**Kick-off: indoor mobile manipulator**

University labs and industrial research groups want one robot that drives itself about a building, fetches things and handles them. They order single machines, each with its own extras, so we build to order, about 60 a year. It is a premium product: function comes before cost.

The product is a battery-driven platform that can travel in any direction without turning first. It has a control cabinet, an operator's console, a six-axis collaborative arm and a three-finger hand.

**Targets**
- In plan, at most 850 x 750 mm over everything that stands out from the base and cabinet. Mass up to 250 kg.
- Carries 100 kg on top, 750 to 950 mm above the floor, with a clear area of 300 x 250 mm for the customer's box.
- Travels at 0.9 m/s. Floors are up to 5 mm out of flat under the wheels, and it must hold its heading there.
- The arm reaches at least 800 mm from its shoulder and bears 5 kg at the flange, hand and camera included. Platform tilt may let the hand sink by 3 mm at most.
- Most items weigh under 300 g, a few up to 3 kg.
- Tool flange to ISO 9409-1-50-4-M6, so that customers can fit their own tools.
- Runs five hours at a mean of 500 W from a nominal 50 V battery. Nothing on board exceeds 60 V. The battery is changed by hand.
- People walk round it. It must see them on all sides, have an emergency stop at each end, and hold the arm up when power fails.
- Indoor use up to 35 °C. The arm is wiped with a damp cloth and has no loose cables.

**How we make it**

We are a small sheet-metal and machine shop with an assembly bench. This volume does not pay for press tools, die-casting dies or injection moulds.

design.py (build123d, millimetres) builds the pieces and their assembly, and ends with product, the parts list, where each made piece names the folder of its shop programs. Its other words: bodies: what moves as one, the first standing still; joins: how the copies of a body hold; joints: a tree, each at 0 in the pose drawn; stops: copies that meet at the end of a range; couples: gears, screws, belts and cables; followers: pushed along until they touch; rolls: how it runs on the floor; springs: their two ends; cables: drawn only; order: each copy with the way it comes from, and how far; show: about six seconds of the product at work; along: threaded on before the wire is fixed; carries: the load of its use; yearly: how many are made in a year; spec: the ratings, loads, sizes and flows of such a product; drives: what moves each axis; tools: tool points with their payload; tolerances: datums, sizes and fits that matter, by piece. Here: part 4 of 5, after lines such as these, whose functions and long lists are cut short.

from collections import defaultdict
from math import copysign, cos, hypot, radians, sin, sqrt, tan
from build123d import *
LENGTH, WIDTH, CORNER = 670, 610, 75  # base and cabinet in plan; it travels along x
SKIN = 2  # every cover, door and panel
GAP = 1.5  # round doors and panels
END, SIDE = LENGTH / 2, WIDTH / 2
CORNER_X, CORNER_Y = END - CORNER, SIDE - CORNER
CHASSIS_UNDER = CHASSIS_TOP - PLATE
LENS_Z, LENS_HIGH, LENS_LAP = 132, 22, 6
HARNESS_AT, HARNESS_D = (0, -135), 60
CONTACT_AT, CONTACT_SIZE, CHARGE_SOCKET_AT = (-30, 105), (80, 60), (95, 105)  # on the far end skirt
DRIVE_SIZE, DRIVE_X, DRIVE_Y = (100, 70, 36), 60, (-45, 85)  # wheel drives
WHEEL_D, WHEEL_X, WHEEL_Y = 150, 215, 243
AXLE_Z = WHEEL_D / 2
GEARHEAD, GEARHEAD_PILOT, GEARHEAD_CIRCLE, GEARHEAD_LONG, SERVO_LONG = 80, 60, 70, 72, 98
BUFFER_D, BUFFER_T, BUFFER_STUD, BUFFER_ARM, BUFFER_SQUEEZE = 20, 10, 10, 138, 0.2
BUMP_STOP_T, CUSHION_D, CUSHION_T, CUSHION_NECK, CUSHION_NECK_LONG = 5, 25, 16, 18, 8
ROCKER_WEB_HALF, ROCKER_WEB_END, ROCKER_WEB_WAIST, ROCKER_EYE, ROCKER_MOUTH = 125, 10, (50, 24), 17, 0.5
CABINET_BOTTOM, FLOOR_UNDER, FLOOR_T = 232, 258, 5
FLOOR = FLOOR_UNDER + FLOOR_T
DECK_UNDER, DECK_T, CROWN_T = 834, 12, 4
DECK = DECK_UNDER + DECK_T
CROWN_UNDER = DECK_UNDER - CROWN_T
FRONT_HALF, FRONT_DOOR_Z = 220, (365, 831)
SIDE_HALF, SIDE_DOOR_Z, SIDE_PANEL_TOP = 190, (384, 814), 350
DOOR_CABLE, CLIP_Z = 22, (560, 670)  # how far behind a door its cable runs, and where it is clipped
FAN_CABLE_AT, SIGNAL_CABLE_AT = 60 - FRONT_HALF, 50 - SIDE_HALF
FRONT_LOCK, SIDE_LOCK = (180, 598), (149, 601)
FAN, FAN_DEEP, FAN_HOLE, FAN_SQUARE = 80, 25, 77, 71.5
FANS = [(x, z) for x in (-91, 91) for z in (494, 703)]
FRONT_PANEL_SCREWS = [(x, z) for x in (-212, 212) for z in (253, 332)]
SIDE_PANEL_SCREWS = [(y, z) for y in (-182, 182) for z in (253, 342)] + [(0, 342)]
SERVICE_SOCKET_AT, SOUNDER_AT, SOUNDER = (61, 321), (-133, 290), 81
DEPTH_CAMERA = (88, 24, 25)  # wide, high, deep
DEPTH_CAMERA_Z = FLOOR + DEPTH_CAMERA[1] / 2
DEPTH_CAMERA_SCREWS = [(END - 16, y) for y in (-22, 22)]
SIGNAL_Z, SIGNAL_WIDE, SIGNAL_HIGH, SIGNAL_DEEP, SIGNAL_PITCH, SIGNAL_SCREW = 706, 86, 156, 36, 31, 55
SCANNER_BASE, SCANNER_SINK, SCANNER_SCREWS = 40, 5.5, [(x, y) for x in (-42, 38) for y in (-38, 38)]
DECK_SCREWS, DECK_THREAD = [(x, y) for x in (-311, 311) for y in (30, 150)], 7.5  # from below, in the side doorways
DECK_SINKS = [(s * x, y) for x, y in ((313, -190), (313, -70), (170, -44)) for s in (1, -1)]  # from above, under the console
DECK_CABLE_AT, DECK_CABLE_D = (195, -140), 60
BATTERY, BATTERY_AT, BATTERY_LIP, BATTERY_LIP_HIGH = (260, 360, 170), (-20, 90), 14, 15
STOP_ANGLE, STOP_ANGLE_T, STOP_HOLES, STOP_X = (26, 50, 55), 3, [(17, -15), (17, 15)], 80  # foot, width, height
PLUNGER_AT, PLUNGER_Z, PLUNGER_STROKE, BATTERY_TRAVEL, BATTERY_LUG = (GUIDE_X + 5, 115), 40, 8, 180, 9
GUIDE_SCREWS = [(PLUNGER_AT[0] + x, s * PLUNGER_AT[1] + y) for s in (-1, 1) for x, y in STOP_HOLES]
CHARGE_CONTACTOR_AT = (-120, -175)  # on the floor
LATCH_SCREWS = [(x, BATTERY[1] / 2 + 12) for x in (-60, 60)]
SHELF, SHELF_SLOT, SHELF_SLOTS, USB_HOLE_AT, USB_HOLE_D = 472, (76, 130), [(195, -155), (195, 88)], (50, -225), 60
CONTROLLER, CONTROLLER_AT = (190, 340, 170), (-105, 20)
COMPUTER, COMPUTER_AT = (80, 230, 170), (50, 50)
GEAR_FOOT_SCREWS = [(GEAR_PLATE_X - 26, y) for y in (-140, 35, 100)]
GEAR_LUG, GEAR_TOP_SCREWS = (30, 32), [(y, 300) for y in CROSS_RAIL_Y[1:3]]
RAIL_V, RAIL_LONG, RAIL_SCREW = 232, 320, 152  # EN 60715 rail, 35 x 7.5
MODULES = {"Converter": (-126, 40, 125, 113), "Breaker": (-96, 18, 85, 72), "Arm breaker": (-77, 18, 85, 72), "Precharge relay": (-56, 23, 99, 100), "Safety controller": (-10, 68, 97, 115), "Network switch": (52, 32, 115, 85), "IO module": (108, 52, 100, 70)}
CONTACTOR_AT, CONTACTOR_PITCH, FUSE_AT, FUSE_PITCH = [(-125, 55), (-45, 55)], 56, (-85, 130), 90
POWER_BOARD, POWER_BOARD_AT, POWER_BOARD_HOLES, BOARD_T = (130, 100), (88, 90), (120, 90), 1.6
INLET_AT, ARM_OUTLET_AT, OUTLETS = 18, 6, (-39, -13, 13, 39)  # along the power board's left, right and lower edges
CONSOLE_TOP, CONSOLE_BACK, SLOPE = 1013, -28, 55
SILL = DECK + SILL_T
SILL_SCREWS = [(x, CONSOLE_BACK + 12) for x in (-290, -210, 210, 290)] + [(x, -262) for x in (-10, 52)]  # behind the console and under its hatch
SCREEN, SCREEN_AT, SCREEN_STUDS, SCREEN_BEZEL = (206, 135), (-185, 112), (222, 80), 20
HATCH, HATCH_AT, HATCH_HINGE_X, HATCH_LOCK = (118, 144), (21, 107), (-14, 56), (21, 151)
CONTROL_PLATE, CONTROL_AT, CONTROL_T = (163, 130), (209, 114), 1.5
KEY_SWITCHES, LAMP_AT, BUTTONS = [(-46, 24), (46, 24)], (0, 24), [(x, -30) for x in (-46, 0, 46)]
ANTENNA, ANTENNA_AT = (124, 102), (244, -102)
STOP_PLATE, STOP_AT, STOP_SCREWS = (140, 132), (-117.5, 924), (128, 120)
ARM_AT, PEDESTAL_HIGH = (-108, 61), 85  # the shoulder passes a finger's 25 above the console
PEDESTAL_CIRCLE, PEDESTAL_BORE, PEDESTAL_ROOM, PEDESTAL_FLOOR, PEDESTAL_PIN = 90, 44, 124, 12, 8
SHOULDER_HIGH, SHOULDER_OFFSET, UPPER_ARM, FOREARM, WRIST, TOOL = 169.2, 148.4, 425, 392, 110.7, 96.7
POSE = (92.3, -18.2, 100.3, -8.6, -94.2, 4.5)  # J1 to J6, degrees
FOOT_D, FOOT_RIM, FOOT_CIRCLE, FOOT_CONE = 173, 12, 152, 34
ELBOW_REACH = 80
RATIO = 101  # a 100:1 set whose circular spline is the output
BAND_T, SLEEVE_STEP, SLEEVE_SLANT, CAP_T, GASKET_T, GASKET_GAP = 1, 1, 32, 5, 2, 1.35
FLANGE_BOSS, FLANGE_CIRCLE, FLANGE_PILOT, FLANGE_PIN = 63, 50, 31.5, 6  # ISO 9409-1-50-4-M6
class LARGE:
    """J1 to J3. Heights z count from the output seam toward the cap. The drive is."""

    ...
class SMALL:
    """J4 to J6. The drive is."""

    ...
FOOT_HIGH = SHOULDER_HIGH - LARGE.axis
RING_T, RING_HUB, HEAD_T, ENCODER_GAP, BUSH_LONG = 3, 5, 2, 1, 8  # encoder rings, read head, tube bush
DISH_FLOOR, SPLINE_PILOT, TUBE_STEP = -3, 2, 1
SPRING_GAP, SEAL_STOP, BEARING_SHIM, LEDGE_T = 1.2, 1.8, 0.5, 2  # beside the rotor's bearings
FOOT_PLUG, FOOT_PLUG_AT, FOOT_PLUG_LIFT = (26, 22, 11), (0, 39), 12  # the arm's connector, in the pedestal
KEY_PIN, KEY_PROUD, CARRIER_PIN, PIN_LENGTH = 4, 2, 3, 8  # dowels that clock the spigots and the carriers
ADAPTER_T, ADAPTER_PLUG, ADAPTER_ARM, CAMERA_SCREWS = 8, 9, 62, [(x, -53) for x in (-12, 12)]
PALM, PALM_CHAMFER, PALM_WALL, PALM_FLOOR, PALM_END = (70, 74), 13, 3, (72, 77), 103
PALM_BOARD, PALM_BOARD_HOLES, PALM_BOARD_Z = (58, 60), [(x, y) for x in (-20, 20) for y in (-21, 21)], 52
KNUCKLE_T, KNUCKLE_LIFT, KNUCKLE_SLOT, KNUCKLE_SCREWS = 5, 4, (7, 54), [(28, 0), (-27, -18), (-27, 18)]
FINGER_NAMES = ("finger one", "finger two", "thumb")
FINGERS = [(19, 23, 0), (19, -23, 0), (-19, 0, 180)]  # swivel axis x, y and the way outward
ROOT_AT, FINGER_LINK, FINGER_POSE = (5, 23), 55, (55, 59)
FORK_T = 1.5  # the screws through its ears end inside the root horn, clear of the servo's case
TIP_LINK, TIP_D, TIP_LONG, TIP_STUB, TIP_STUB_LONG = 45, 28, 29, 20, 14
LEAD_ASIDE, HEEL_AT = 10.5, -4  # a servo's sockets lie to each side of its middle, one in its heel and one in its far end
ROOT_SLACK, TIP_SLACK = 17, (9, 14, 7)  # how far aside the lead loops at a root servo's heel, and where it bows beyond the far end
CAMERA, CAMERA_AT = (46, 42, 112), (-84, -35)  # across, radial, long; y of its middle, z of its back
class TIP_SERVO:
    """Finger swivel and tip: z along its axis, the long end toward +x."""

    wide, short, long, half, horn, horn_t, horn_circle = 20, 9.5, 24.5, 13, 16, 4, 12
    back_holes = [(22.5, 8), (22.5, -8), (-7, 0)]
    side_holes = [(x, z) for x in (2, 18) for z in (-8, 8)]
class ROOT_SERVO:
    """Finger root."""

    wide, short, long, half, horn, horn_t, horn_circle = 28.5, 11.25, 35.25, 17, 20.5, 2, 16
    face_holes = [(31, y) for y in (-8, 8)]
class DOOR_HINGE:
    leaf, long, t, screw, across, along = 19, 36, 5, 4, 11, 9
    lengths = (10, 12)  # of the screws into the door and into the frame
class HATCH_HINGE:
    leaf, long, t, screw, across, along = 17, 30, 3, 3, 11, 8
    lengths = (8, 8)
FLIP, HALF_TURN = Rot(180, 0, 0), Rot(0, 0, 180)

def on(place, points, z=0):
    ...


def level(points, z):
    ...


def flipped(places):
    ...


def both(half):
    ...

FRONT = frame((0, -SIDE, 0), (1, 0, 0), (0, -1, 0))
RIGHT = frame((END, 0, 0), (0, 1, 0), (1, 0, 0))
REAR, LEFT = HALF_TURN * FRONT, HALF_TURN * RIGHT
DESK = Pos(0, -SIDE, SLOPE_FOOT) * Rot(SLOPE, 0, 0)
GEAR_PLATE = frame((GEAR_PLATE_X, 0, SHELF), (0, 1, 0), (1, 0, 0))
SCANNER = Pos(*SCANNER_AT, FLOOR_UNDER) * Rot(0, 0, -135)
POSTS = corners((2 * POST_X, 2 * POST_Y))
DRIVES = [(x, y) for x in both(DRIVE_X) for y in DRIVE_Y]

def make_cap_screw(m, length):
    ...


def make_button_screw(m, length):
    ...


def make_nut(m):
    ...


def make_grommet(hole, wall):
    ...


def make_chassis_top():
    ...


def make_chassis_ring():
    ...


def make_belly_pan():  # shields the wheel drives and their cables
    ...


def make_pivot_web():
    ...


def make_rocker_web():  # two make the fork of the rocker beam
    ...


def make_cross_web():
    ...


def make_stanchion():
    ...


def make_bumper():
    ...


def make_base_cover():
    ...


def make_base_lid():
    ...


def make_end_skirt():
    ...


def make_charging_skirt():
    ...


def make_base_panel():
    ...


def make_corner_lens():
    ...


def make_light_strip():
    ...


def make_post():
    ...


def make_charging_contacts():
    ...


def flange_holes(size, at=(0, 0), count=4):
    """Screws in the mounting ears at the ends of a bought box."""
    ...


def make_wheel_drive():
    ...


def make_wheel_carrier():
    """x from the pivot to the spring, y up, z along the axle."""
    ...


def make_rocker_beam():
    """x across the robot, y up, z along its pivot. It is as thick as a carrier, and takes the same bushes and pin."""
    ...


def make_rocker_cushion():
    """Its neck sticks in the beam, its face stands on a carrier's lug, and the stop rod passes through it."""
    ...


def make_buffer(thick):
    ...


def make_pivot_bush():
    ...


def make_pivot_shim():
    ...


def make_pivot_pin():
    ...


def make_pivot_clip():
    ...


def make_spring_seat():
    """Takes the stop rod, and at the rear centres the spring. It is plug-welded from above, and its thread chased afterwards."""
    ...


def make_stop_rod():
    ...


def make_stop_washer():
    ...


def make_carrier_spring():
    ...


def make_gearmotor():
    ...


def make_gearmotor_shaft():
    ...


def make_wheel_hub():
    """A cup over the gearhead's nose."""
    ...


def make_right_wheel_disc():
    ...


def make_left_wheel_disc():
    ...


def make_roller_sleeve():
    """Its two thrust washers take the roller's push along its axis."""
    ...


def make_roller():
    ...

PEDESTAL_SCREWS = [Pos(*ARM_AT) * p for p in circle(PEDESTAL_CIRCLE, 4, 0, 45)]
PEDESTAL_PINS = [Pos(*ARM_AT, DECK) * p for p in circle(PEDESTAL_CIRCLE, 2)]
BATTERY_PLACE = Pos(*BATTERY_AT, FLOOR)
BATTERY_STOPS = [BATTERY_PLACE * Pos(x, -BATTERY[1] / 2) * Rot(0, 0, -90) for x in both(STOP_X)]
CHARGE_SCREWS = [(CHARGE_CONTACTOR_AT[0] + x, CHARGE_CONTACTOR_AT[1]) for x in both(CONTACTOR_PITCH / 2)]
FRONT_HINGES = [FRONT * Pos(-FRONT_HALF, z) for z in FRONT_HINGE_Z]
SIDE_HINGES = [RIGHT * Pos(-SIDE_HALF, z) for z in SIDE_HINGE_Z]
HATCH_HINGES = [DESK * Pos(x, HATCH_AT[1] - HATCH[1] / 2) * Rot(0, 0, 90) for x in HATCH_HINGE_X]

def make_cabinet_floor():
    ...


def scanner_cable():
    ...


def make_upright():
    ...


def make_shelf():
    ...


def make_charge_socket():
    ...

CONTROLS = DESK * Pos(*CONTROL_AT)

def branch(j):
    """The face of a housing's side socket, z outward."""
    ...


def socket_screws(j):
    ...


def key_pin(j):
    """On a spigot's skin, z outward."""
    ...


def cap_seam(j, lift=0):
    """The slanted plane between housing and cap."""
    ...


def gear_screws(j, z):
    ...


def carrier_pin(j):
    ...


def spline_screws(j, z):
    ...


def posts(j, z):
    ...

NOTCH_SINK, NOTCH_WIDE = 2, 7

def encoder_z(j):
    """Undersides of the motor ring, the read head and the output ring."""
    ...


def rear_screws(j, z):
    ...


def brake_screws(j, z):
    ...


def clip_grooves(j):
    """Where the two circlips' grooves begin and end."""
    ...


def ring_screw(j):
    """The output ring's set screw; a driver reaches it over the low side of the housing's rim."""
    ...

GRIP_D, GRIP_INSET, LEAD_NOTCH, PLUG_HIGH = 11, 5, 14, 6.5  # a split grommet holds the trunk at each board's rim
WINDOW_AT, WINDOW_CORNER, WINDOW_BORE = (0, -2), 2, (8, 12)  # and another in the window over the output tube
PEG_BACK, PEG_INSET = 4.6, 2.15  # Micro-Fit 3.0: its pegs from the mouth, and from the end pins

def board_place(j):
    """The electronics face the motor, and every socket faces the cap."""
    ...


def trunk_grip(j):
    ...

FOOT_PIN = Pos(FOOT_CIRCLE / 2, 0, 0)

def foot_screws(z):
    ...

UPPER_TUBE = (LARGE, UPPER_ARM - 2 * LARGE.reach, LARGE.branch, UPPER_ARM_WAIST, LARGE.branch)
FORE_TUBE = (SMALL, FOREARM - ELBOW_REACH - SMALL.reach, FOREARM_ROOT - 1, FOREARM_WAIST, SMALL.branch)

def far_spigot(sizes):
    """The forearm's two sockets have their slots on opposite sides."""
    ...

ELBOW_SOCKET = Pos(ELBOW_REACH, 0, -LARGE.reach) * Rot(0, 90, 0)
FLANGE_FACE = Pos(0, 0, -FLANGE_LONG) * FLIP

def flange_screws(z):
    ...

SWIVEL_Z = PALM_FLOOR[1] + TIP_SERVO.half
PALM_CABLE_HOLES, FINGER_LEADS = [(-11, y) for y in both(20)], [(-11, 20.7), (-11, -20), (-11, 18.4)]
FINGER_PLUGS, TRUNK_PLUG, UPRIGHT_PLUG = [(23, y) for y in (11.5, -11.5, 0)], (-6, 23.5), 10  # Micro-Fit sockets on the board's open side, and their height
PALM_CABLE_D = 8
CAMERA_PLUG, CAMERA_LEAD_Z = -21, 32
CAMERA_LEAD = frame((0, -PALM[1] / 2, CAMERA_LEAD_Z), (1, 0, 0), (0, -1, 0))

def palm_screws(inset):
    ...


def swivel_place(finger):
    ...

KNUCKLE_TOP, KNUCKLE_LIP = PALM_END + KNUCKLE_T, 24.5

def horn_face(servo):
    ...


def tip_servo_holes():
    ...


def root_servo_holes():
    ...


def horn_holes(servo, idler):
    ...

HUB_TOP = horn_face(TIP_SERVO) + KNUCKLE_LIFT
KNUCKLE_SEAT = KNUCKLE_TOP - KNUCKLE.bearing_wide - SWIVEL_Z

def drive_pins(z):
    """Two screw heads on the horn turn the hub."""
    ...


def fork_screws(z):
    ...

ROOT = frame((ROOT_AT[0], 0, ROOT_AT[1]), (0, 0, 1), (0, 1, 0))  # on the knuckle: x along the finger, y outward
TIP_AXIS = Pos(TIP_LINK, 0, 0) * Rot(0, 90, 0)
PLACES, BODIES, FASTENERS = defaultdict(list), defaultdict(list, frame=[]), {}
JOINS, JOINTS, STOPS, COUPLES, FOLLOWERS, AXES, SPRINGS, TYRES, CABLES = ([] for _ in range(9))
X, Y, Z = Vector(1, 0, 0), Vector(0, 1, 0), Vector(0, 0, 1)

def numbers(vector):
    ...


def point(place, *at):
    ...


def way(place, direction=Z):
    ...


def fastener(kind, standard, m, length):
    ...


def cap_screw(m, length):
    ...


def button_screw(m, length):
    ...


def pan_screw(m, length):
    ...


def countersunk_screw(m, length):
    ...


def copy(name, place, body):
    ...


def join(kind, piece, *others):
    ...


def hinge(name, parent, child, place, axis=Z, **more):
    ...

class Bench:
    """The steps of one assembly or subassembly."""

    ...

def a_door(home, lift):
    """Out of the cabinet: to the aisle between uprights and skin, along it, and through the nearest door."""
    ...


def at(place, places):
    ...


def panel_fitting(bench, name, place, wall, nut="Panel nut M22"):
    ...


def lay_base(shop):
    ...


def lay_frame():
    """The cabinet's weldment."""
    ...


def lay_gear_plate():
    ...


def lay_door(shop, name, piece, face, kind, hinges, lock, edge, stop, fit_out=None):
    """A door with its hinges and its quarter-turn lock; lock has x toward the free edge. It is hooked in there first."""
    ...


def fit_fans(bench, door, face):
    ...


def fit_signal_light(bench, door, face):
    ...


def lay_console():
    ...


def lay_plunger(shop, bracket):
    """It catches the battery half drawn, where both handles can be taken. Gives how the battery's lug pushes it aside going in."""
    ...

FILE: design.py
def lay_cabinet(shop):
    weldment = lay_frame()
    weldment.grommet(HARNESS_D, FLOOR_T, Pos(*HARNESS_AT, FLOOR))
    weldment.grommet(USB_HOLE_D, SKIN, Pos(*USB_HOLE_AT, SHELF))
    for place in level(SHELF_SLOTS, SHELF):
        weldment.put("Slot trim", place, Z, 6)
    for turn in (Location(), HALF_TURN):
        weldment.put("Scanner", turn * SCANNER, -Z)
        weldment.fasten(cap_screw(5, 40), flipped(on(turn * SCANNER, SCANNER_SCREWS, SCANNER_SINK - SCANNER_BASE)))
    shop.mount("cabinet frame", weldment, Z, 100)
    shop.fasten(cap_screw(10, 25), level(POSTS, FLOOR))
    for turn in (Location(), HALF_TURN):
        shop.put("Depth camera", turn * RIGHT * Pos(0, DEPTH_CAMERA_Z), way(turn, X))
        shop.fasten(cap_screw(4, 12), at(turn, flipped(level(DEPTH_CAMERA_SCREWS, FLOOR_UNDER))))
        shop.put("Battery guide", BATTERY_PLACE * turn, Z, 30)
    shop.fasten(button_screw(5, 8), on(BATTERY_PLACE, GUIDE_SCREWS, SKIN) + on(BATTERY_PLACE * HALF_TURN, GUIDE_SCREWS[2:], SKIN))
    lifted_pin = lay_plunger(shop, BATTERY_PLACE * HALF_TURN * Pos(PLUNGER_AT[0], -PLUNGER_AT[1], SKIN))
    for place in BATTERY_STOPS:
        shop.put("Battery stop", place, Z, 30)
        shop.fasten(button_screw(5, 8), on(place, STOP_HOLES, STOP_ANGLE_T))
    shop.put("Charge contactor", Pos(*CHARGE_CONTACTOR_AT, FLOOR), Z, 30)
    shop.fasten(cap_screw(4, 8), level(CHARGE_SCREWS, FLOOR + 4))
    shop.mount("control gear", lay_gear_plate(), X, 260)
    shop.fasten(button_screw(4, 6), level(GEAR_FOOT_SCREWS, SHELF + SKIN), 380)
    shop.fasten(button_screw(5, 8), on(GEAR_PLATE, GEAR_TOP_SCREWS), 200)
    for name, size, spot in (("Arm controller", CONTROLLER, CONTROLLER_AT), ("Computer", COMPUTER, COMPUTER_AT)):
        shop.put(name, Pos(*spot, SHELF), -Y, 560)
        shop.fasten(button_screw(4, 6), level(flange_holes(size, spot), SHELF + 2), 380)
    shop.put("Deck", origin=Z)
    shop.fasten(countersunk_screw(5, 16), level(DECK_SINKS, DECK))
    shop.fasten(cap_screw(5, 10), flipped(level(DECK_SCREWS, CROWN_UNDER)), 200, through=a_door)
    shop.grommet(DECK_CABLE_D, DECK_T, Pos(*DECK_CABLE_AT, DECK))
    lay_arm(shop)
    shop.mount("console", lay_console(), Z, 60)
    shop.fasten(button_screw(5, 12), level(SILL_SCREWS, SILL), 200)
    lay_door(shop, "hatch", "Hatch", DESK, HATCH_HINGE, HATCH_HINGES, DESK * Pos(*HATCH_LOCK) * Rot(0, 0, 90), HATCH_AT[1] + HATCH[1] / 2 - HATCH_LOCK[1], "Hatch stop-1")
    shop.put("Battery", BATTERY_PLACE, Y, 440, aside=lifted_pin)
    shop.fasten(button_screw(6, 10), on(BATTERY_PLACE, LATCH_SCREWS, 4))
    for name, face, screws, fitting, spot in (("Front panel", FRONT, FRONT_PANEL_SCREWS, "Service socket", SERVICE_SOCKET_AT), ("Sounder panel", RIGHT, SIDE_PANEL_SCREWS, "Sounder", SOUNDER_AT)):
        panel = Bench()
        panel.put(name, face)
        panel_fitting(panel, fitting, face * Pos(*spot), SKIN)
        shop.mount(name.lower(), panel, way(face), 50)
        shop.fasten(button_screw(3, 6), on(face, screws))
    shop.put("Side panel", LEFT, -X)
    shop.fasten(button_screw(3, 6), on(LEFT, SIDE_PANEL_SCREWS))
    for name, piece, turn, jamb, fit_out in (("fan door", "Fan door", Location(), "Front jamb-1", fit_fans), ("rear door", "Rear door", HALF_TURN, "Front jamb-3", None)):
        lay_door(shop, name, piece, turn * FRONT, DOOR_HINGE, at(turn, FRONT_HINGES), turn * FRONT * Pos(*FRONT_LOCK), FRONT_HALF - GAP - FRONT_LOCK[0], jamb, fit_out)
    for name, turn, jamb in (("right door", Location(), "Side jamb-1"), ("left door", HALF_TURN, "Side jamb-2")):
        lay_door(shop, name, "Side door", turn * RIGHT, DOOR_HINGE, at(turn, SIDE_HINGES), turn * RIGHT * Pos(*SIDE_LOCK), SIDE_HALF - GAP - SIDE_LOCK[0], jamb, fit_signal_light)


# Each housing's place, and the place of the socket that its output flange plugs into
FOOT = Pos(*ARM_AT, DECK + PEDESTAL_HIGH)
OUT1 = FOOT * Pos(0, 0, FOOT_HIGH)
J1 = OUT1 * Rot(0, 0, 90 + POSE[0])
OUT2 = J1 * branch(LARGE)
J2 = OUT2 * Rot(0, 0, 180 + POSE[1])
J3 = J2 * Pos(UPPER_ARM, 0, 0) * HALF_TURN
OUT3 = J3 * Rot(0, 0, 180 + POSE[2])
J4 = OUT3 * Pos(FOREARM, 0, -LARGE.reach) * Rot(0, 180, 0) * Pos(0, 0, -SMALL.axis)
OUT4 = J4 * Rot(0, 0, 180 - POSE[3])
J5 = OUT4 * branch(SMALL).inverse()
OUT5 = J5 * Rot(0, 0, 180 - POSE[4])
J6 = OUT5 * branch(SMALL).inverse()
OUT6 = J6 * Rot(0, 0, 90 - POSE[5])
HAND = OUT6 * FLANGE_FACE
# Name, size, housing's place and body, output's place and body
ARM = [
    ("J1", LARGE, J1, "shoulder", OUT1, "frame"),
    ("J2", LARGE, J2, "upper arm", OUT2, "shoulder"),
    ("J3", LARGE, J3, "upper arm", OUT3, "forearm"),
    ("J4", SMALL, J4, "forearm", OUT4, "wrist one"),
    ("J5", SMALL, J5, "wrist one", OUT5, "wrist two"),
    ("J6", SMALL, J6, "wrist two", OUT6, "tool"),
]
TRAVEL = (360, 360, 165, 360, 360, 360)  # either way; the controller keeps these limits, and keeps the links off the cabinet


def standoffs(j):
    """Lengths under and over the driver board."""
    return round(j.z_board - j.z_brake), round(j.top - CAP_T - j.z_board - BOARD_T)


def key_spigot(bench, piece, j, place):
    pin = place * key_pin(j)
    join("press", piece, bench.put("Dowel 4x8", pin * Pos(0, 0, KEY_PROUD - PIN_LENGTH), way(pin), 12))


def lay_tube(name, sizes, root):
    bench = Bench(name.lower())
    tube = bench.put(name, root)
    for end in (root, root * far_spigot(sizes)):
        key_spigot(bench, tube, sizes[0], end)
    return bench

def lay_joint(k):
    name, j, place, body, out_place, out_body = ARM[k]
    size, rotor, rear, front = j.name + " ", name + " rotor", way(place), -way(place)
    bench = Bench(body)
    shell = bench.put(size + "housing", place)

    motor = Bench(body)
    carrier = motor.put(size + "carrier", place)
    stator = motor.put(size + "stator", place, rear, 45)
    join("glue", carrier, stator)
    motor.put(size + "wave spring", place * Pos(0, 0, j.z_front_bearing - SPRING_GAP), rear, 60)
    join("press", carrier, motor.put("Dowel 3x8", place * carrier_pin(j) * Pos(0, 0, -PIN_LENGTH / 2), rear, 50))
    bench.mount(name + " stator", motor, front, j.z_rear + 5)  # into the housing warmed to 60 C, as are flexspline and output bearing
    flexspline = bench.put(size + "flexspline", place, front, j.z_seat)
    rings = [copy(size + "output bearing outer", place, body), copy(size + "output bearing inner", out_place, out_body)]
    bench.step(rings, front, j.z_seat)
    bench.fasten(cap_screw(*j.gear_screw), at(place, gear_screws(j, j.z_race + 1)), j.z_ring + 5)

    spindle = Bench(rotor)
    shaft = spindle.put(size + "rotor shaft", place)
    magnets = spindle.put(size + "rotor", place, rear, 70)
    join("glue", shaft, magnets)
    inner, _ = spindle.unit([(size + "front bearing inner", rotor), (size + "front bearing outer", body)], place * Pos(0, 0, j.z_front_bearing), front, 48)
    join("press", shaft, inner)
    join("press", shaft, spindle.put(size + "tube bush", place, rear, 12))
    bench.mount(rotor, spindle, rear, j.top)  # on a mandrel through its bore, which keeps the magnets off the stator
    bench.put(size + "rear flange", place, rear, 70)
    bench.fasten(cap_screw(3, 12), at(place, rear_screws(j, j.z_brake)), 60)
    bench.put(size + "bearing shim", place * Pos(0, 0, j.z_rear_bearing - BEARING_SHIM), rear, 40)
    inner, _ = bench.unit([(size + "bearing inner", rotor), (size + "bearing outer", body)], place * Pos(0, 0, j.z_rear_bearing), rear, 40)
    join("press", shaft, inner)  # with the shaft's other end on the press's table, as for the wave generator
    join("press", carrier, bench.put(size + "shaft seal", place, front, j.z_front_bearing))
    wave = bench.put(size + "wave generator", place, front, 25, rotor)
    join("press", shaft, wave)
    (_, wave_clip), (ring_clip, _) = clip_grooves(j)
    bench.put(size + "circlip", place * Pos(0, 0, wave_clip - j.clip_t), front, 15, rotor)
    spline = bench.put(size + "circular spline", out_place, front, 25, out_body)
    join("press", shell, bench.put(size + "output seal", place, front, 12))

    output = Bench(out_body)
    flange = output.put(size + "output flange", out_place)
    join("press", flange, output.put(size + "nose seal", out_place, rear, 10))
    join("glue", flange, output.put(size + "output tube", out_place, rear, 15))
    key_spigot(output, flange, j, out_place)
    bench.mount(name + " output", output, front, j.z_board)
    bench.fasten(cap_screw(*j.spline_screw), at(out_place, spline_screws(j, DISH_FLOOR)), body=out_body)

    _, brake_hub = bench.unit([(size + "brake", body), (size + "brake disc", rotor)], place, rear, 60)
    join("glue", shaft, brake_hub, bench.put(size + "motor encoder", place, rear, 40, rotor))  # a retaining compound that a puller releases
    bench.put(size + "circlip", place * Pos(0, 0, ring_clip), rear, 20, rotor)
    bench.put(size + "encoder head", place, rear, 40)
    bench.fasten(cap_screw(*j.brake_screw), at(place, brake_screws(j, encoder_z(j)[1] + HEAD_T)), 50)
    bench.put(size + "output encoder", place, rear, 30, out_body)
    bench.fasten(fastener("Set", "ISO4026", 3, 4), [place * ring_screw(j)], j.barrel / 2, out_body)
    bench.fasten(f"Standoff {standoffs(j)[0]}", at(place, posts(j, j.z_brake)), 55)

    carried = k < 2  # the first two housings ride on their outputs
    parent, child = (out_body, body) if carried else (body, out_body)
    axis = Z if k < 3 else -Z
    hinge(name, parent, child, place, axis, range=[-TRAVEL[k] - POSE[k], TRAVEL[k] - POSE[k]])
    hinge(rotor, body, rotor, place, axis)
    COUPLES.append({"follows": rotor, "drive": name, "ratio": -RATIO if carried else RATIO, "between": [wave, flexspline if carried else spline], "unit": True})
    AXES.append({"joint": name, "by": [stator, magnets], "rated": j.rated, "peak": j.peak, "speed": 180, "brake": True})
    return bench


def lock_socket(shop, j, place, body, band=None):
    shop.fasten(countersunk_screw(*j.radial_screw), at(place, socket_screws(j)), body=body)
    shop.put(band or j.name + " band", place, body=body, in_place="opened")  # stretched over the link's end and let into its seat


def lay_arm(shop):
    join("press", "Deck-1", *[shop.put("Dowel 8x20", place * Pos(0, 0, -DECK_T), Z, 20) for place in PEDESTAL_PINS])
    pedestal = shop.put("Pedestal", Pos(*ARM_AT, DECK), Z)
    shop.fasten(cap_screw(10, 40), at(Pos(0, 0, DECK + PEDESTAL_FLOOR), PEDESTAL_SCREWS), 120)
    join("press", pedestal, shop.put("Dowel", FOOT * FOOT_PIN * Pos(0, 0, -5), Z, 10))
    join("glue", pedestal, shop.put("Foot connector", Pos(*ARM_AT, DECK) * Pos(*FOOT_PLUG_AT, PEDESTAL_FLOOR), Z, 90))
    shop.put("Foot", FOOT, Z)
    shop.fasten(cap_screw(8, 30), at(FOOT, foot_screws(FOOT_RIM)))
    shop.mount("J1", lay_joint(0), Z, 30)
    lock_socket(shop, LARGE, OUT1, "frame", "Foot band")
    shop.mount("J2", lay_joint(1), way(OUT2), 30)
    lock_socket(shop, LARGE, OUT2, "shoulder")
    root = J2 * branch(LARGE)
    shop.mount("upper arm", lay_tube("Upper arm", UPPER_TUBE, root), way(root), 30)
    lock_socket(shop, LARGE, root, "upper arm")
    shop.mount("J3", lay_joint(2), way(root), 30)
    lock_socket(shop, LARGE, J3 * branch(LARGE), "upper arm")
    shop.put("Elbow", OUT3, -way(OUT3), 30, "forearm")
    lock_socket(shop, LARGE, OUT3, "forearm")
    root = OUT3 * ELBOW_SOCKET
    shop.mount("forearm", lay_tube("Forearm", FORE_TUBE, root), way(root), 30)
    lock_socket(shop, SMALL, root, "forearm")
    shop.mount("J4", lay_joint(3), way(root), 30)
    lock_socket(shop, SMALL, J4 * branch(SMALL), "forearm")
    shop.mount("J5", lay_joint(4), -way(OUT4), 30)
    lock_socket(shop, SMALL, OUT4, "wrist one")
    shop.mount("J6", lay_joint(5), -way(OUT5), 30)
    lock_socket(shop, SMALL, OUT5, "wrist two")
    shop.put("Tool flange", OUT6, -way(OUT6), 30, "tool")
    lock_socket(shop, SMALL, OUT6, "tool")
    lay_hand(shop)
    for _, j, place, body, *_ in ARM:  # each board goes on over its tube's plug, once the next loom is drawn up through the branch
        board, top = place * board_place(j), j.z_board + BOARD_T
        shop.put(j.name + " joint board", board, way(place), 30, body)
        shop.put(j.name + " window grommet", board * Pos(*WINDOW_AT), way(place), 6, body)
        shop.grommet(GRIP_D, BOARD_T, place * Pos(*trunk_grip(j), top), body)
        shop.fasten(f"Standoff {standoffs(j)[1]}", at(place, posts(j, top)), 20, body)
        shop.put(j.name + " gasket", place * cap_seam(j), way(place), 50, body)
        shop.put(j.name + " cap", place, way(place), 50, body)
        shop.fasten(button_screw(3, 8), at(place, posts(j, j.top - NOTCH_SINK)), body=body)


def finger_places(finger):
    """The knuckle, the first link and the tip link."""
    knuckle = HAND * swivel_place(finger) * Pos(0, 0, HUB_TOP) * HALF_TURN
    link = knuckle * ROOT * Rot(0, 0, FINGER_POSE[0])
    return knuckle, link, link * Pos(FINGER_LINK, 0, 0) * Rot(0, 0, -FINGER_POSE[1])


def lay_hand(shop):
    out = way(HAND)
    join("press", "Tool flange-1", shop.put("Dowel", HAND * Pos(FLANGE_CIRCLE / 2, 0, -5), out, 10, "tool"))
    shop.put("Hand adapter", HAND, out, 20, "tool")
    shop.fasten(cap_screw(6, 20), at(HAND, flange_screws(ADAPTER_T)), body="tool")
    shop.put("Wrist camera", HAND, way(HAND, -Y), 40, "tool")
    shop.fasten(cap_screw(4, 16), on(HAND, CAMERA_SCREWS, ADAPTER_T), body="tool")
    hand = Bench("tool")
    hand.put("Palm", HAND)
    hand.grommet(7, PALM_WALL, HAND * CAMERA_LEAD)
    for place in on(HAND, PALM_CABLE_HOLES, PALM_FLOOR[1]):
        hand.grommet(PALM_CABLE_D, PALM_FLOOR[1] - PALM_FLOOR[0], place)
    swivel_servos = []
    for name, finger in zip(FINGER_NAMES, FINGERS):
        swivel = HAND * swivel_place(finger)
        swivel_servos.append(hand.unit([("Tip servo", "tool"), ("Swivel horn", name + " knuckle")], swivel, out, 40))
        hand.fasten(pan_screw(2, 8), flipped(on(swivel, TIP_SERVO.back_holes, PALM_FLOOR[0] - SWIVEL_Z)), 66)
        hand.fasten(cap_screw(2, 3), at(swivel, drive_pins(horn_face(TIP_SERVO))), body=name + " knuckle")
    plate = hand.put("Knuckle plate", HAND, out, 20)
    hand.fasten(countersunk_screw(3, 40), on(HAND, KNUCKLE_SCREWS, KNUCKLE_TOP))
    for name, finger, swivel_servo in zip(FINGER_NAMES, FINGERS, swivel_servos):
        knuckle, link, tip = finger_places(finger)
        swivel, (first, second, third) = HAND * swivel_place(finger), [f"{name} {part}" for part in ("knuckle", "link", "tip")]
        end = Bench(third)
        shell = end.put("Tip link", tip)
        tip_servo = [copy("Tip servo", tip, third), copy("Tip horn", tip * Rot(0, 0, FINGER_POSE[1]), second)]
        end.step(tip_servo, way(tip, -Y), 30)
        end.fasten(pan_screw(2, 6), [tip * p * Pos(0, 0, 3) for p in tip_servo_holes()[len(TIP_SERVO.back_holes):]])
        join("glue", shell, end.put("Pressure sensor", tip * TIP_AXIS, way(tip, X), 10))
        join("press", shell, end.put("Fingertip", tip * TIP_AXIS, way(tip, X), 20))

        bench = Bench(first)
        hub = bench.put("Knuckle hub", swivel)
        inner, outer = bench.unit([("Knuckle bearing inner", first), ("Knuckle bearing outer", "tool")], swivel * Pos(0, 0, KNUCKLE_SEAT), out, 12)
        join("press", hub, inner)
        join("glue", plate, outer)  # retaining compound
        bench.put("Knuckle fork", knuckle, out, 20)
        bench.fasten(pan_screw(2, 5), at(knuckle, fork_screws(FORK_T)))
        root_servo = [copy("Root servo", link, second), copy("Root horn", knuckle * ROOT, first)]
        bench.step(root_servo, out, 40)
        bench.fasten(pan_screw(2, 3), [knuckle * ROOT * p * Pos(0, 0, FORK_T) for p in horn_holes(ROOT_SERVO, True)])
        bench.put("Finger link", link, way(link, X), 40, second)
        bench.fasten(pan_screw(2, 5), [link * p * Pos(0, 0, SKIN) for p in root_servo_holes()], body=second)
        bench.mount(third, end, way(link, X), 40)
        bench.fasten(pan_screw(2, 5), [link * Pos(FINGER_LINK, 0, 0) * p * Pos(0, 0, SKIN) for p in horn_holes(TIP_SERVO, True)], body=second)
        hand.mount(name, bench, out, 40)

        hinge(name + " swivel", "tool", first, swivel, range=[-60, 60])  # the controller stops two fingers before they meet
        hinge(name + " root", first, second, link, -Z, range=[FINGER_POSE[0] - 60, FINGER_POSE[0] + 40])
        hinge(name + " tip", second, third, tip, -Z, range=[-5 - FINGER_POSE[1], 95 - FINGER_POSE[1]])
        for joint, by, rated, peak, speed in ((" swivel", swivel_servo, 0.23, 0.92, 390), (" root", root_servo, 0.48, 1.6, 600), (" tip", tip_servo, 0.23, 0.92, 390)):
            AXES.append({"joint": name + joint, "by": by, "rated": rated, "peak": peak, "speed": speed})
    hand.fasten("Standoff 20", flipped(on(HAND, PALM_BOARD_HOLES, PALM_FLOOR[0])), 66)
    hand.put("Palm board", HAND * Pos(0, 0, PALM_BOARD_Z - BOARD_T), -out, 50)
    hand.fasten(button_screw(3, 6), flipped(on(HAND, PALM_BOARD_HOLES, PALM_BOARD_Z - BOARD_T)), 45)
    shop.mount("hand", hand, out, 20)
    shop.fasten(countersunk_screw(3, 8), at(HAND, palm_screws(0)), body="tool")


SHOP = Bench()
lay_base(SHOP)
lay_cabinet(SHOP)


# ================================================================ Cables
CABLE_BEND = 3.2  # diameters
CORE_D, CORE_PITCH, LOOP_ANGLES = 1.5, 1.6, range(0, 271, 45)  # the trunk's cores, and its slack loops
RED, JACKET, POWER, DATA = "#b3231d rubber", "black rubber", "#d9701a rubber", "#56585c rubber"


def run(place, *points, body="frame"):
    return [(body, point(place, *p)) for p in points]


def fixed(*points):
    return run(Location(), *points)


def on_gear(*points):
    return run(GEAR_PLATE, *points)


def cable(d, finish, *runs):
    """A cable through the corners of its runs, each corner rounded."""
    stations = [station for some in runs for station in some]
    ways = [(b - a).normalized() for (_, a), (_, b) in zip(stations, stations[1:])]
    through = [(*stations[0], ways[0])]
    for (body, p), a, b in zip(stations[1:], ways, ways[1:]):
        cut = CABLE_BEND * d * (a - b).length / (a + b).length
        through += [(body, p - a * cut, a), (body, p + b * cut, b)] if cut > 0.1 else [(body, p, a)]
    through.append((*stations[-1], ways[-1]))
    apart = [here for here, after in zip(through, through[1:]) if (after[1] - here[1]).length > 0.5] + through[-1:]
    CABLES.append({"d": d, "finish": finish, "through": [[body, [round(v, 2) for v in p], numbers(a)] for body, p, a in apart]})


def trunk_cores(j):
    """The drive bus, the standing supply, the brake feed and two twisted pairs."""
    return [RED, JACKET] * (j.ways // 2 - 3) + [POWER, POWER, DATA, DATA]


def loose_cores(finishes, *runs):
    """A close bundle of unjacketed cores; a twisted pair of thin ones is drawn as one core."""
    stations = [station for some in runs for station in some]
    ways = [(b - a).normalized() for (_, a), (_, b) in zip(stations, stations[1:])]
    across = Plane((0, 0, 0), z_dir=ways[0])
    packed = sorted(((u + (v - 1) / 2, (v - 1 / 3) * sqrt(3) / 2) for u in range(-2, 3) for v in range(-2, 3)), key=lambda p: round(hypot(*p), 3))
    for finish, (u, v) in zip(finishes, packed):
        offset, lane = (across.x_dir * u + across.y_dir * v) * CORE_PITCH, []
        for (body, p), a, b in zip(stations, ways[:1] + ways, ways + ways[-1:]):
            mitre = offset - a * (offset.dot(a + b) / a.dot(a + b))
            lane.append((body, p + mitre))
            offset = mitre - b * mitre.dot(b)
        cable(CORE_D, finish, lane)


def terminal(name, side, u, w):
    """A point on a rail module's top (1) or underside (-1), u from its middle and w from the plate."""
    return MODULES[name][0] + u, RAIL_V + side * MODULES[name][2] / 2, w


def from_rail(name, side, u, w, v, *more):
    start = terminal(name, side, u, w)
    return on_gear(start, (start[0], v, w), *more)


def from_front(name, u, v, x, z):
    """From a rail module's front into the aisle, and along it to the height z."""
    p = point(GEAR_PLATE, MODULES[name][0] + u, RAIL_V + v, MODULES[name][3])
    return fixed(p, (x, p.Y, p.Z), (x, p.Y, z))


def down_to_base(x, z, du, dv, low):
    """Along the floor at the height z to the harness hole, and down it."""
    u, v = HARNESS_AT[0] + du, HARNESS_AT[1] + dv
    return fixed((x, v, z), (u, v, z), (u, v, low))


def wire_supply():
    plug, (left, right), (fuse_u, fuse_v) = BATTERY_PLACE * Pos(85, -BATTERY[1] / 2 - 20, BATTERY[2] - 48), CONTACTOR_AT, FUSE_AT
    board, fuse_end, stud = GEAR_PLATE * Pos(*POWER_BOARD_AT, 10 + BOARD_T), FUSE_PITCH / 2 - 7, 68
    edge, z = POWER_BOARD[0] / 2 - 1, plug.position.Z
    cable(6, RED, run(plug, (-14, 0, 0), (-14, -95, 0)), fixed((167, -205, z)), on_gear((-205, fuse_v, 17), (fuse_u - fuse_end, fuse_v, 17)))
    cable(6, RED, on_gear((fuse_u + fuse_end, fuse_v, 17), (-15, fuse_v, 17), (-15, fuse_v, 98), (right[0], right[1] + 11, 98), (right[0], right[1] + 11, stud)))
    cable(6, RED, on_gear(*[(u, v - 11, w) for (u, v), w in ((right, stud), (right, 96), (left, 96), (left, stud))]))
    plus, minus = INLET_AT + 5, INLET_AT - 5
    cable(6, RED, on_gear((left[0], left[1] + 11, stud), (left[0], left[1] + 11, 118)), run(board, (-92, plus, 106), (-92, plus, 8), (-edge, plus, 8)))
    cable(6, JACKET, run(plug, (0, 0, 0), (0, -80, 0)), fixed((185, -190, z)), on_gear((-190, 18, 35)), run(board, (-92, -72, 8), (-92, minus, 8), (-edge, minus, 8)))
    for d, name, u in ((4, "Breaker", 0), (4, "Arm breaker", 0), (3, "Precharge relay", -7)):
        cable(d, RED, from_rail(name, -1, u, 15, fuse_v + 15))
    cable(4, RED, from_rail("Breaker", 1, 0, 12, 310), from_rail("Converter", 1, 0, 12, 310)[::-1])
    cable(3, RED, from_rail("Precharge relay", -1, 4, 62, 92, (left[0], 92, 62), (left[0], left[1] + 15, 62)))
    cable(4, JACKET, from_rail("Converter", -1, -8, 55, 150, (-178, 150, 55)), fixed((205, -178, z)), run(plug, (14, -68, 0), (14, 0, 0)))
    for (u, v), du, w, more in ((right, -30, 42, []), (left, -22, 48, [(left[0], 100, 48)])):
        cable(3, DATA, from_rail("Safety controller", -1, du, w, 100, *more, (u if more else du + MODULES["Safety controller"][0], v + 21.5, w)))
    for name, u, v, w in (("Safety controller", 8, 12, 132), ("IO module", -8, 25, 142)):  # 24 V
        ends = [(MODULES[module][0] + du, RAIL_V + v, MODULES[module][3]) for module, du in (("Converter", u), (name, -18))]
        cable(4, DATA, on_gear(ends[0], (*ends[0][:2], w), (*ends[1][:2], w), ends[1]))
    side = BATTERY_AT[0] + BATTERY[0] / 2
    cable(5, DATA, from_front("IO module", 8, -33, 258, 420), fixed((side, MODULES["IO module"][0] + 8, 420)))
    names = list(MODULES)[3:]
    for a, b in zip(names, names[1:]):  # the relay's coil, then 24 V and the bus from module to module
        cable(3, DATA, from_rail(a, -1, MODULES[a][1] / 2 - 8, 25, 156), from_rail(b, -1, 8 - MODULES[b][1] / 2, 25, 156)[::-1])
    back, end, front = CONTROLLER_AT[1] + CONTROLLER[1] / 2, COMPUTER_AT[1] + COMPUTER[1] / 2, COMPUTER_AT[1] - COMPUTER[1] / 2
    z = point(board, 0, ARM_OUTLET_AT).Z
    cable(9, POWER, run(board, (edge, ARM_OUTLET_AT, 7), (137, ARM_OUTLET_AT, 7)), fixed((-60, 225, z), (-60, back, z)))
    cable(4, RED, from_rail("Arm breaker", 1, 0, 18, 300, (240, 300, 18)), fixed((-110, 240, SHELF + 300), (-110, 240, z), (-110, back, z)))
    for name, u, w, v, y, x, stop in (("Safety controller", 24, 62, 146, 222, -80, back), ("Network switch", -6, 52, 155, 212, -60, back), ("Network switch", 6, 43, 155, 185, 50, end)):
        cable(5, DATA, from_rail(name, -1, u, w, v, (y, v, w)), fixed((x, y, SHELF + v), (x, stop, SHELF + v)))
    cable(5, DATA, from_rail("Converter", -1, -14, 38, 152, (-185, 152, 38)), fixed((75, -185, SHELF + 152), (75, front, SHELF + 152)))
    for k, (u, (x, y)) in enumerate(zip(OUTLETS, (DRIVES[0], DRIVES[1], DRIVES[3], DRIVES[2]))):
        outlet, z, under = point(board, u, 1 - POWER_BOARD[1] / 2, 7), 350 - 12 * k, CHASSIS_UNDER - DRIVE_SIZE[2]
        tab = (copysign(40 if y < 0 else 20, x), y + DRIVE_SIZE[1] / 2 - 4)
        cable(7, POWER, fixed(outlet, (outlet.X, outlet.Y, z)), down_to_base(outlet.X, z, 12 * k - 18, 0, 85), fixed((*tab, 85), (*tab, under)))


def wire_base():
    wide, deep, high = DRIVE_SIZE
    for x, y in DRIVES:
        body, v = f"{'front' if x > 0 else 'rear'} {'left' if y > 0 else 'right'} carrier", y - deep / 2 + 4
        u, face = copysign(DRIVE_X + 30, x), copysign(WHEEL_X - GEARHEAD / 2, x)
        cable(8, POWER, fixed((u, v, CHASSIS_UNDER - high), (u, v, AXLE_Z)), run(Location(), (face, v, AXLE_Z), body=body))
    z, (near, far) = CHASSIS_UNDER - 24, DRIVE_Y
    cable(5, DATA, from_front("Safety controller", -10, -20, 284, 302), down_to_base(284, 302, 16, -11, z), fixed((DRIVE_X, HARNESS_AT[1] - 11, z), (DRIVE_X, near - deep / 2, z)))
    for x in both(DRIVE_X):
        cable(5, DATA, fixed((x, near + deep / 2, z), (x, far - deep / 2, z)))
    cable(5, DATA, fixed(*[(x, far, z) for x in both(DRIVE_X - wide / 2)]))
    r, lip = CORNER - SKIN - 5.5, 2.4
    for s in both(1):
        x, z, y = 262 + 4 * s, 288 + 4 * s, -110 + 4 * s
        past, over = 4 * s - ROCKER_WEB_HALF - 17, CHASSIS_UNDER - 6  # round the rocker's fork, and above its beam
        feed = fixed((35, y - 46, LENS_Z - 18), (70, y, LENS_Z), (200, y, LENS_Z), (250, past, over), (END - 15, past, over), (END - 15, s * (CORNER_Y - 50), LENS_Z))
        tail = fixed(*[(CORNER_X + r, s * v, LENS_Z) for v in (CORNER_Y - 20, CORNER_Y + lip)])
        cable(4, DATA, from_front("IO module", 9 * s - 12, -33, x, z), down_to_base(x, z, -8 + 3 * s, -19 + 2 * s, LENS_Z - 18), feed, tail)
        half = [(CORNER_X + lip, CORNER_Y + r), (CORNER_X - 20, CORNER_Y + r), (CORNER_X - 50, SIDE - 14)]
        cable(4, DATA, fixed(*[(side * u, s * v, LENS_Z) for side in (1, -1) for u, v in half[::side]]))
    (contact, high), pack = CONTACT_AT, BATTERY_AT[1] - BATTERY[1] / 2
    (relay_x, relay_y), stud = CHARGE_CONTACTOR_AT, FLOOR + 68
    for s, finish in ((1, RED), (-1, JACKET)):
        y, x, z = -contact + 6 * s, -160 + 5 * s, 134
        u, v = HARNESS_AT[0] + 5 * s, HARNESS_AT[1] + 15
        end = [(u, v, 365), (relay_x, relay_y + 11, 365), (relay_x, relay_y + 11, stud)] if s > 0 else [(u, v, 340), (u, pack, 340)]
        cable(7, finish, fixed((20 - END, y, high), (-300, y, high), (-265, y, z), (x, y, z), (x, -110 + 5 * s, z), (u - 40, -110 + 5 * s, z - 5 * s), (u, v, z - 5 * s), *end))
    cable(7, RED, fixed((relay_x, relay_y - 11, stud), (relay_x, relay_y - 11, 382), (-60, relay_y + 35, 382), (-60, pack, 382)))
    cable(3, DATA, from_front("Safety controller", 8, -20, 279, 296), fixed((279, relay_y, 296), (relay_x + 22, relay_y, 296)))
    socket, (u, v), z = point(LEFT, *CHARGE_SOCKET_AT, -28), (HARNESS_AT[0] - 15, HARNESS_AT[1] + 8), 124
    cable(7, POWER, fixed(socket, (-295, socket.Y, socket.Z), (-268, socket.Y, z), (-180, socket.Y, z), (-150, -110, z), (-55, -110, z), (u, v, z), (u, v, 318), (u, pack, 318)))


def wire_cabinet():
    for s, turn in ((1, Location()), (-1, HALF_TURN)):
        p, z = (turn * scanner_cable()).position, 312 + 4 * s
        for d, name, u, x, y, z in ((6, "Safety controller", 24, 294, p.Y + 3, z), (5, "Network switch", 6, 312 + 4 * s, p.Y - 3, z + 12)):
            cable(d, DATA, from_front(name, u * s, -20, x, z), fixed((x, y, z), (p.X, y, z), (p.X, y, FLOOR_UNDER)))
    front, (hole_x, hole_y) = COMPUTER_AT[1] - COMPUTER[1] / 2, USB_HOLE_AT

    def to_computer(x, z):
        return fixed((x, hole_y, z), (x, hole_y, SHELF + 60), (x, front, SHELF + 60))

    for s in both(1):
        back, z = s * (END - DEPTH_CAMERA[2]), DEPTH_CAMERA_Z
        cable(4, JACKET, fixed((back, -30, z), (s * 235, -30, z), (s * 205, hole_y, z)), to_computer(hole_x - 9 + 5 * s, z))
    socket = point(FRONT, *SERVICE_SOCKET_AT, -26)
    cable(4, JACKET, fixed(socket), to_computer(socket.X, socket.Z))
    sounder = point(RIGHT, *SOUNDER_AT, -24)
    cable(4, DATA, from_front("IO module", 20, -33, 274, sounder.Z), fixed((274, sounder.Y, sounder.Z), sounder))
    # Each door's cable hangs in a loop beside its hinges
    u, v, w = FAN_CABLE_AT, FANS[1][1] + 30, -DOOR_CABLE
    feed = on_gear((MODULES["Converter"][0] - MODULES["Converter"][1] / 2, 268, 50), (-225, 268, 50)) + run(FRONT, (u, SHELF + 268, -80), (u, 520, -80))
    cable(4, DATA, feed, run(FRONT, (u, 520, w), (u, v, w), (FANS[1][0] - FAN / 2, v, w), body="fan door"))
    for (_, row) in FANS[:2]:
        cable(4, DATA, run(FRONT, *[(x, row + 30, w) for x in both(FANS[2][0] - FAN / 2)], body="fan door"))
    cable(4, DATA, run(FRONT, (FANS[0][0] + 30, FANS[0][1] + FAN / 2, w), (FANS[0][0] + 30, FANS[1][1] - FAN / 2, w), body="fan door"))
    u, side = SIGNAL_CABLE_AT, MODULES["IO module"][0] + MODULES["IO module"][1] / 2
    right = from_front("IO module", 18, 10, 303, 770) + run(RIGHT, (u - 25, 770, -50), (u - 25, 520, -50))
    left = on_gear((side, 260, 40), (180, 260, 40)) + run(LEFT, (-180, SHELF + 260, -65), (u, 520, -65))
    for face, body, feed in ((RIGHT, "right door", right), (LEFT, "left door", left)):
        cable(4, DATA, feed, run(face, (u, 520, w), (u, SIGNAL_Z, w), (0, SIGNAL_Z, w), (0, SIGNAL_Z, -8), body=body))


def wire_console():
    def rise(name, u, w, dv, z):
        """From a module's top, up through the deck to the height z."""
        v = DECK_CABLE_AT[1] + dv
        return from_rail(name, 1, u, w, 308, (v, 308, w), (v, z - SHELF, w))

    (y, z), neck_end = STOP_AT, END + CONTROL_T + 2 - 44
    cable(5, DATA, rise("Safety controller", 0, 64, 0, z), fixed((255, y, z), (neck_end, y, z)))
    cable(5, DATA, rise("Safety controller", 0, 56, 10, 876), fixed((-240, y, 876), (-240, y, z), (-neck_end, y, z)))
    for x, w in zip(both(ANTENNA_AT[0]), (27, 35)):
        cable(3, JACKET, rise("Network switch", 0, w, 17, 965), fixed((x, ANTENNA_AT[1], 965), (x, ANTENNA_AT[1], CONSOLE_TOP - 14)))
    x, y, front = DECK_CABLE_AT[0], DECK_CABLE_AT[1] - 18, COMPUTER_AT[1] - COMPUTER[1] / 2 + 4
    trunk = fixed((COMPUTER_AT[0], front, SHELF + COMPUTER[2]), (COMPUTER_AT[0], front, 805), (x, y, 805), (x, y, 890))
    cable(6, JACKET, trunk, run(DESK, (*SCREEN_AT, -95), (*SCREEN_AT, -28)))
    loom = [(*spot, CONTROL_T - (24 if spot == LAMP_AT else 36)) for spot in (*BUTTONS, LAMP_AT)]
    main, release = [run(CONTROLS, (*spot, -70), (*spot, CONTROL_T - 36)) for spot in KEY_SWITCHES]
    x, y, side = DECK_CABLE_AT[0] + 15, DECK_CABLE_AT[1] - 12, BATTERY_AT[0] + BATTERY[0] / 2
    cable(3, RED, fixed((side, -60, 400), (x, -60, 400), (x, y, 400), (x, y, 865)), main)
    cable(3, DATA, rise("Safety controller", 12, 50, -11, 862), release)
    u, v, w = loom[0]
    cable(4, DATA, rise("IO module", 0, 45, -4, 875), run(CONTROLS, (u - 4, v, -62), (u - 4, v, w)))
    for (u0, v0, w0), (u1, v1, w1) in zip(loom, loom[1:]):
        step = copysign(2.2, u1 - u0) if u1 != u0 else 2.2
        a, b = u0 + step, u1 - (step if u1 != u0 else -step)
        cable(3, DATA, run(CONTROLS, (a, v0, w0), (a, v0, -47), (b, v1, -47), (b, v1, w1)))

def wire_joint(j, place, body):
    """Motor, brake and encoder leads rise through notches in the board's rim to their sockets."""
    top, rim, board = j.z_board + BOARD_T, j.board / 2 - 3.5, place * board_place(j)
    (x, y), inside, outside = j.motor_plug, j.stator / 2 - 2.5, j.brake / 2 + 2.5
    for k in (-1, 0, 1):
        v, z, spot = k * (j.lead_d + 0.2), j.z_brake + 1, y - k * j.motor_pitch
        rise = run(place * Rot(0, 0, -j.lead_angle), (inside, v, j.z_stator[1]), (inside, v, j.z_rear), (outside, v, z), (outside, v, z + 4), (rim, v, top - 14), (rim, v, top + 3), body=body)
        cable(j.lead_d, JACKET, rise, run(board, (x + j.motor_deep + 12, spot, -3), (x + 3, spot, -3), body=body))
    for finish, v, z, plug in ((DATA, -1.5, encoder_z(j)[1] + 1, j.encoder_plug), (RED, 1.5, j.z_brake + j.brake_high - 4, j.brake_plug)):
        rise = run(place * Rot(0, 0, j.lead_angle), (j.brake / 2, v, z), (rim, v, z), (rim, v, top + 10), body=body)
        cable(1.2, finish, rise, run(board, (*plug, -10), (*plug, -4), body=body))


def wire_arm():
    def by_tube(k):
        """From the board's middle socket, through its window, to the mouth of the output tube."""
        _, j, place, body, *_ = ARM[k]
        z = j.z_board + BOARD_T + PLUG_HIGH
        return run(place, (-j.tube_plug - PEG_BACK, 0, z), (0, 0, z), (0, 0, DISH_FLOOR), body=body)

    def by_branch(k):
        """From the board's outer socket, through its grip, past the motor and round a slack loop to the branch's axis."""
        _, j, place, body, *_ = ARM[k]
        (high, far), near, z = j.window, trunk_grip(j)[0], j.z_board + BOARD_T + PLUG_HIGH
        loop = [(far, j.loop * sin(radians(angle)), j.axis + j.loop * cos(radians(angle))) for angle in LOOP_ANGLES]
        return run(place, (j.branch_plug - PEG_BACK, 0, z), (near, 0, z), (near, 0, high), *loop, (far, 0, j.axis), body=body)

    elbow = run(OUT3, (0, 0, -LARGE.reach + 10), (ELBOW_REACH, 0, -LARGE.reach), body="forearm")
    loop = [(SMALL.loop * cos(radians(angle)), SMALL.loop * sin(radians(angle)), -14 - angle / 30) for angle in LOOP_ANGLES]
    flange = run(OUT6, (0, 0, -14), *loop, (0, 0, -24), body="tool")
    palm = run(HAND, (0, 0, 24), (*TRUNK_PLUG, 24), (*TRUNK_PLUG, PALM_BOARD_Z - BOARD_T - UPRIGHT_PLUG), body="tool")
    plug, end, y = Pos(*ARM_AT, DECK + PEDESTAL_FLOOR + FOOT_PLUG_LIFT + FOOT_PLUG[2] / 2), FOOT_PLUG[0] / 2, FOOT_PLUG_AT[1]
    slack = run(plug, (end, y, 0), (34, y, 0), (46, 10, 12), (25, -36, 22), (-25, -36, 30), (-32, 0, 38), (0, 0, 45))  # the foot lifts off far enough to unplug it
    large, small = trunk_cores(LARGE), trunk_cores(SMALL)
    loose_cores(large, fixed((*ARM_AT, SHELF + CONTROLLER[2])), run(plug, (0, 0, 0), (-32, 0, 0), (-32, y, 0), (-end, y, 0)))
    loose_cores(large, slack, by_tube(0)[::-1])
    loose_cores(large, by_branch(0), by_tube(1)[::-1])
    loose_cores(large, by_branch(1), by_branch(2)[::-1])
    loose_cores(small, by_tube(2), elbow, by_branch(3)[::-1])
    loose_cores(small, by_tube(3), by_branch(4)[::-1])
    loose_cores(small, by_tube(4), by_branch(5)[::-1])
    loose_cores([POWER, JACKET, DATA, DATA], by_tube(5), flange, palm)
    for _, j, place, body, *_ in ARM:
        wire_joint(j, place, body)


def wire_hand():
    small, big, mouth, rim = TIP_SERVO, ROOT_SERVO, PALM_BOARD_Z - BOARD_T - UPRIGHT_PLUG, PALM_BOARD[0] / 2 + 1.5
    cable(3.5, JACKET, run(HAND, (0, CAMERA_PLUG, PALM_BOARD_Z - BOARD_T), (0, CAMERA_PLUG, CAMERA_LEAD_Z), (0, CAMERA_AT[0] + CAMERA[1] / 2, CAMERA_LEAD_Z), body="tool"))
    for name, finger, plug, (x, y) in zip(FINGER_NAMES, FINGERS, FINGER_PLUGS, FINGER_LEADS):
        knuckle, link, tip = finger_places(finger)
        first, second = name + " link", name + " tip"
        end = (finger[0] - small.long, y) if finger[1] else (x, copysign(small.wide / 2, y))
        for s in both(0.8):  # supply and bus lie side by side
            feed, (u, v), low, high = HAND * (Pos(0, s, 0) if finger[1] else Pos(s, 0, 0)), plug, mouth - 14, PALM_FLOOR[0] - 7
            round_rim = run(HAND * Pos(0, s, 0), (u - 1.5, v, mouth), (u - 2.5, v, low), (rim, v, low), (rim, v, high), body="tool")
            cable(1.5, JACKET, round_rim, run(feed, (x, y, high), (x, y, SWIVEL_Z), (*end, SWIVEL_Z), body="tool"))
            cable(1.5, JACKET, run(tip, (small.long, 0, s), (TIP_LINK + TIP_STUB_LONG - 4, 0, s), body=second))
        # Each lead crosses its joint sideways in a slack loop: under the root servo's heel, and inside the link to the tip servo's
        side, x = -1 if finger[1] < 0 else 1, 6.5 - small.long
        rise = run(knuckle, (x, -7 * side, small.half - HUB_TOP), (x, -7 * side, 0), (x + 4, -ROOT_SLACK * side, 5), body="tool")
        heel = run(link, *[(-big.short - u, HEEL_AT, w * side) for u, w in ((7, -ROOT_SLACK), (7, LEAD_ASIDE), (0, LEAD_ASIDE))], body=first)
        loose_cores([JACKET] * 2, rise, heel)
        across = run(link * Pos(big.long, 0, 0), (0, 8, LEAD_ASIDE), (5.8, 8, LEAD_ASIDE), TIP_SLACK, body=first)
        loose_cores([JACKET] * 2, across, run(tip, *[(-small.short - u, HEEL_AT, -LEAD_ASIDE) for u in (9.5, 0)], body=second))


for wire in (wire_supply, wire_base, wire_cabinet, wire_console, wire_arm, wire_hand):
    wire()


def placed(name, piece):
    return [place * piece for place in PLACES[name]]


if __name__ == "__main__":
    assembly = Compound(children=[
        *placed("Chassis top", make_chassis_top()),  # Chassis top
        *placed("Pivot web", make_pivot_web()),  # Pivot web
        *placed("Spring seat", make_spring_seat()),  # Spring seat
        *placed("Rocker web", make_rocker_web()),  # Rocker web
        *placed("Cross web", make_cross_web()),  # Cross web
        *placed("Stanchion", make_stanchion()),  # Stanchion
        *placed("Chassis ring", make_chassis_ring()),  # Chassis ring
        *placed("Post", make_post()),  # Post
        *placed("Cap screw M10x25, thread lock", make_cap_screw(10, 25)),  # Cap screw M10x25, thread lock
        *placed("Wheel drive", make_wheel_drive()),  # Wheel drive
        *placed("Button screw M4x6, thread lock", make_button_screw(4, 6)),  # Button screw M4x6, thread lock
        *placed("Wheel hub", make_wheel_hub()),  # Wheel hub
        *placed("Right wheel disc", make_right_wheel_disc()),  # Right wheel disc
        *placed("Button screw M5x12, thread lock", make_button_screw(5, 12)),  # Button screw M5x12, thread lock
        *placed("Button screw M5x16, thread lock", make_button_screw(5, 16)),  # Button screw M5x16, thread lock
        *placed("Roller", make_roller()),  # Roller
        *placed("Roller sleeve", make_roller_sleeve()),  # Roller sleeve
        *placed("Cap screw M5x80", make_cap_screw(5, 80)),  # Cap screw M5x80
        *placed("Lock nut M5", make_nut(5)),  # Lock nut M5
        *placed("Wheel carrier", make_wheel_carrier()),  # Wheel carrier
        *placed("Buffer", make_buffer(BUFFER_T)),  # Buffer
        *placed("Bump stop", make_buffer(BUMP_STOP_T)),  # Bump stop
        *placed("Rocker beam", make_rocker_beam()),  # Rocker beam
        *placed("Rocker cushion", make_rocker_cushion()),  # Rocker cushion
        *placed("Pivot bush", make_pivot_bush()),  # Pivot bush
        *placed("Pivot shim", make_pivot_shim()),  # Pivot shim
        *placed("Gearmotor", make_gearmotor()),  # Gearmotor
        *placed("Gearmotor shaft", make_gearmotor_shaft()),  # Gearmotor shaft
        *placed("Button screw M6x35, thread lock", make_button_screw(6, 35)),  # Button screw M6x35, thread lock
        *placed("Cap screw M6x16, thread lock", make_cap_screw(6, 16)),  # Cap screw M6x16, thread lock
        *placed("Carrier spring", make_carrier_spring()),  # Carrier spring
        *placed("Pivot pin", make_pivot_pin()),  # Pivot pin
        *placed("Pivot clip", make_pivot_clip()),  # Pivot clip
        *placed("Stop rod", make_stop_rod()),  # Stop rod
        *placed("Stop washer", make_stop_washer()),  # Stop washer
        *placed("Left wheel disc", make_left_wheel_disc()),  # Left wheel disc
        *placed("Belly pan", make_belly_pan()),  # Belly pan
        *placed("Button screw M5x8, thread lock", make_button_screw(5, 8)),  # Button screw M5x8, thread lock
        *placed("End skirt", make_end_skirt()),  # End skirt
        *placed("Corner lens", make_corner_lens()),  # Corner lens
        *placed("Light strip", make_light_strip()),  # Light strip
        *placed("Button screw M3x8", make_button_screw(3, 8)),  # Button screw M3x8
        *placed("Charging skirt", make_charging_skirt()),  # Charging skirt
        *placed("Charging contacts", make_charging_contacts()),  # Charging contacts
        *placed("Charge socket", make_charge_socket()),  # Charge socket
        *placed("Panel nut M22", make_nut(22)),  # Panel nut M22
        *placed("Base panel", make_base_panel()),  # Base panel
        *placed("Base cover", make_base_cover()),  # Base cover
        *placed("Base lid", make_base_lid()),  # Base lid
        *placed("Grommet 60x8", make_grommet(60, 8)),  # Grommet 60x8
        *placed("Bumper", make_bumper()),  # Bumper
        *placed("Cabinet floor", make_cabinet_floor()),  # Cabinet floor
        *placed("Upright", make_upright()),  # Upright
        *placed("Shelf", make_shelf()),  # Shelf
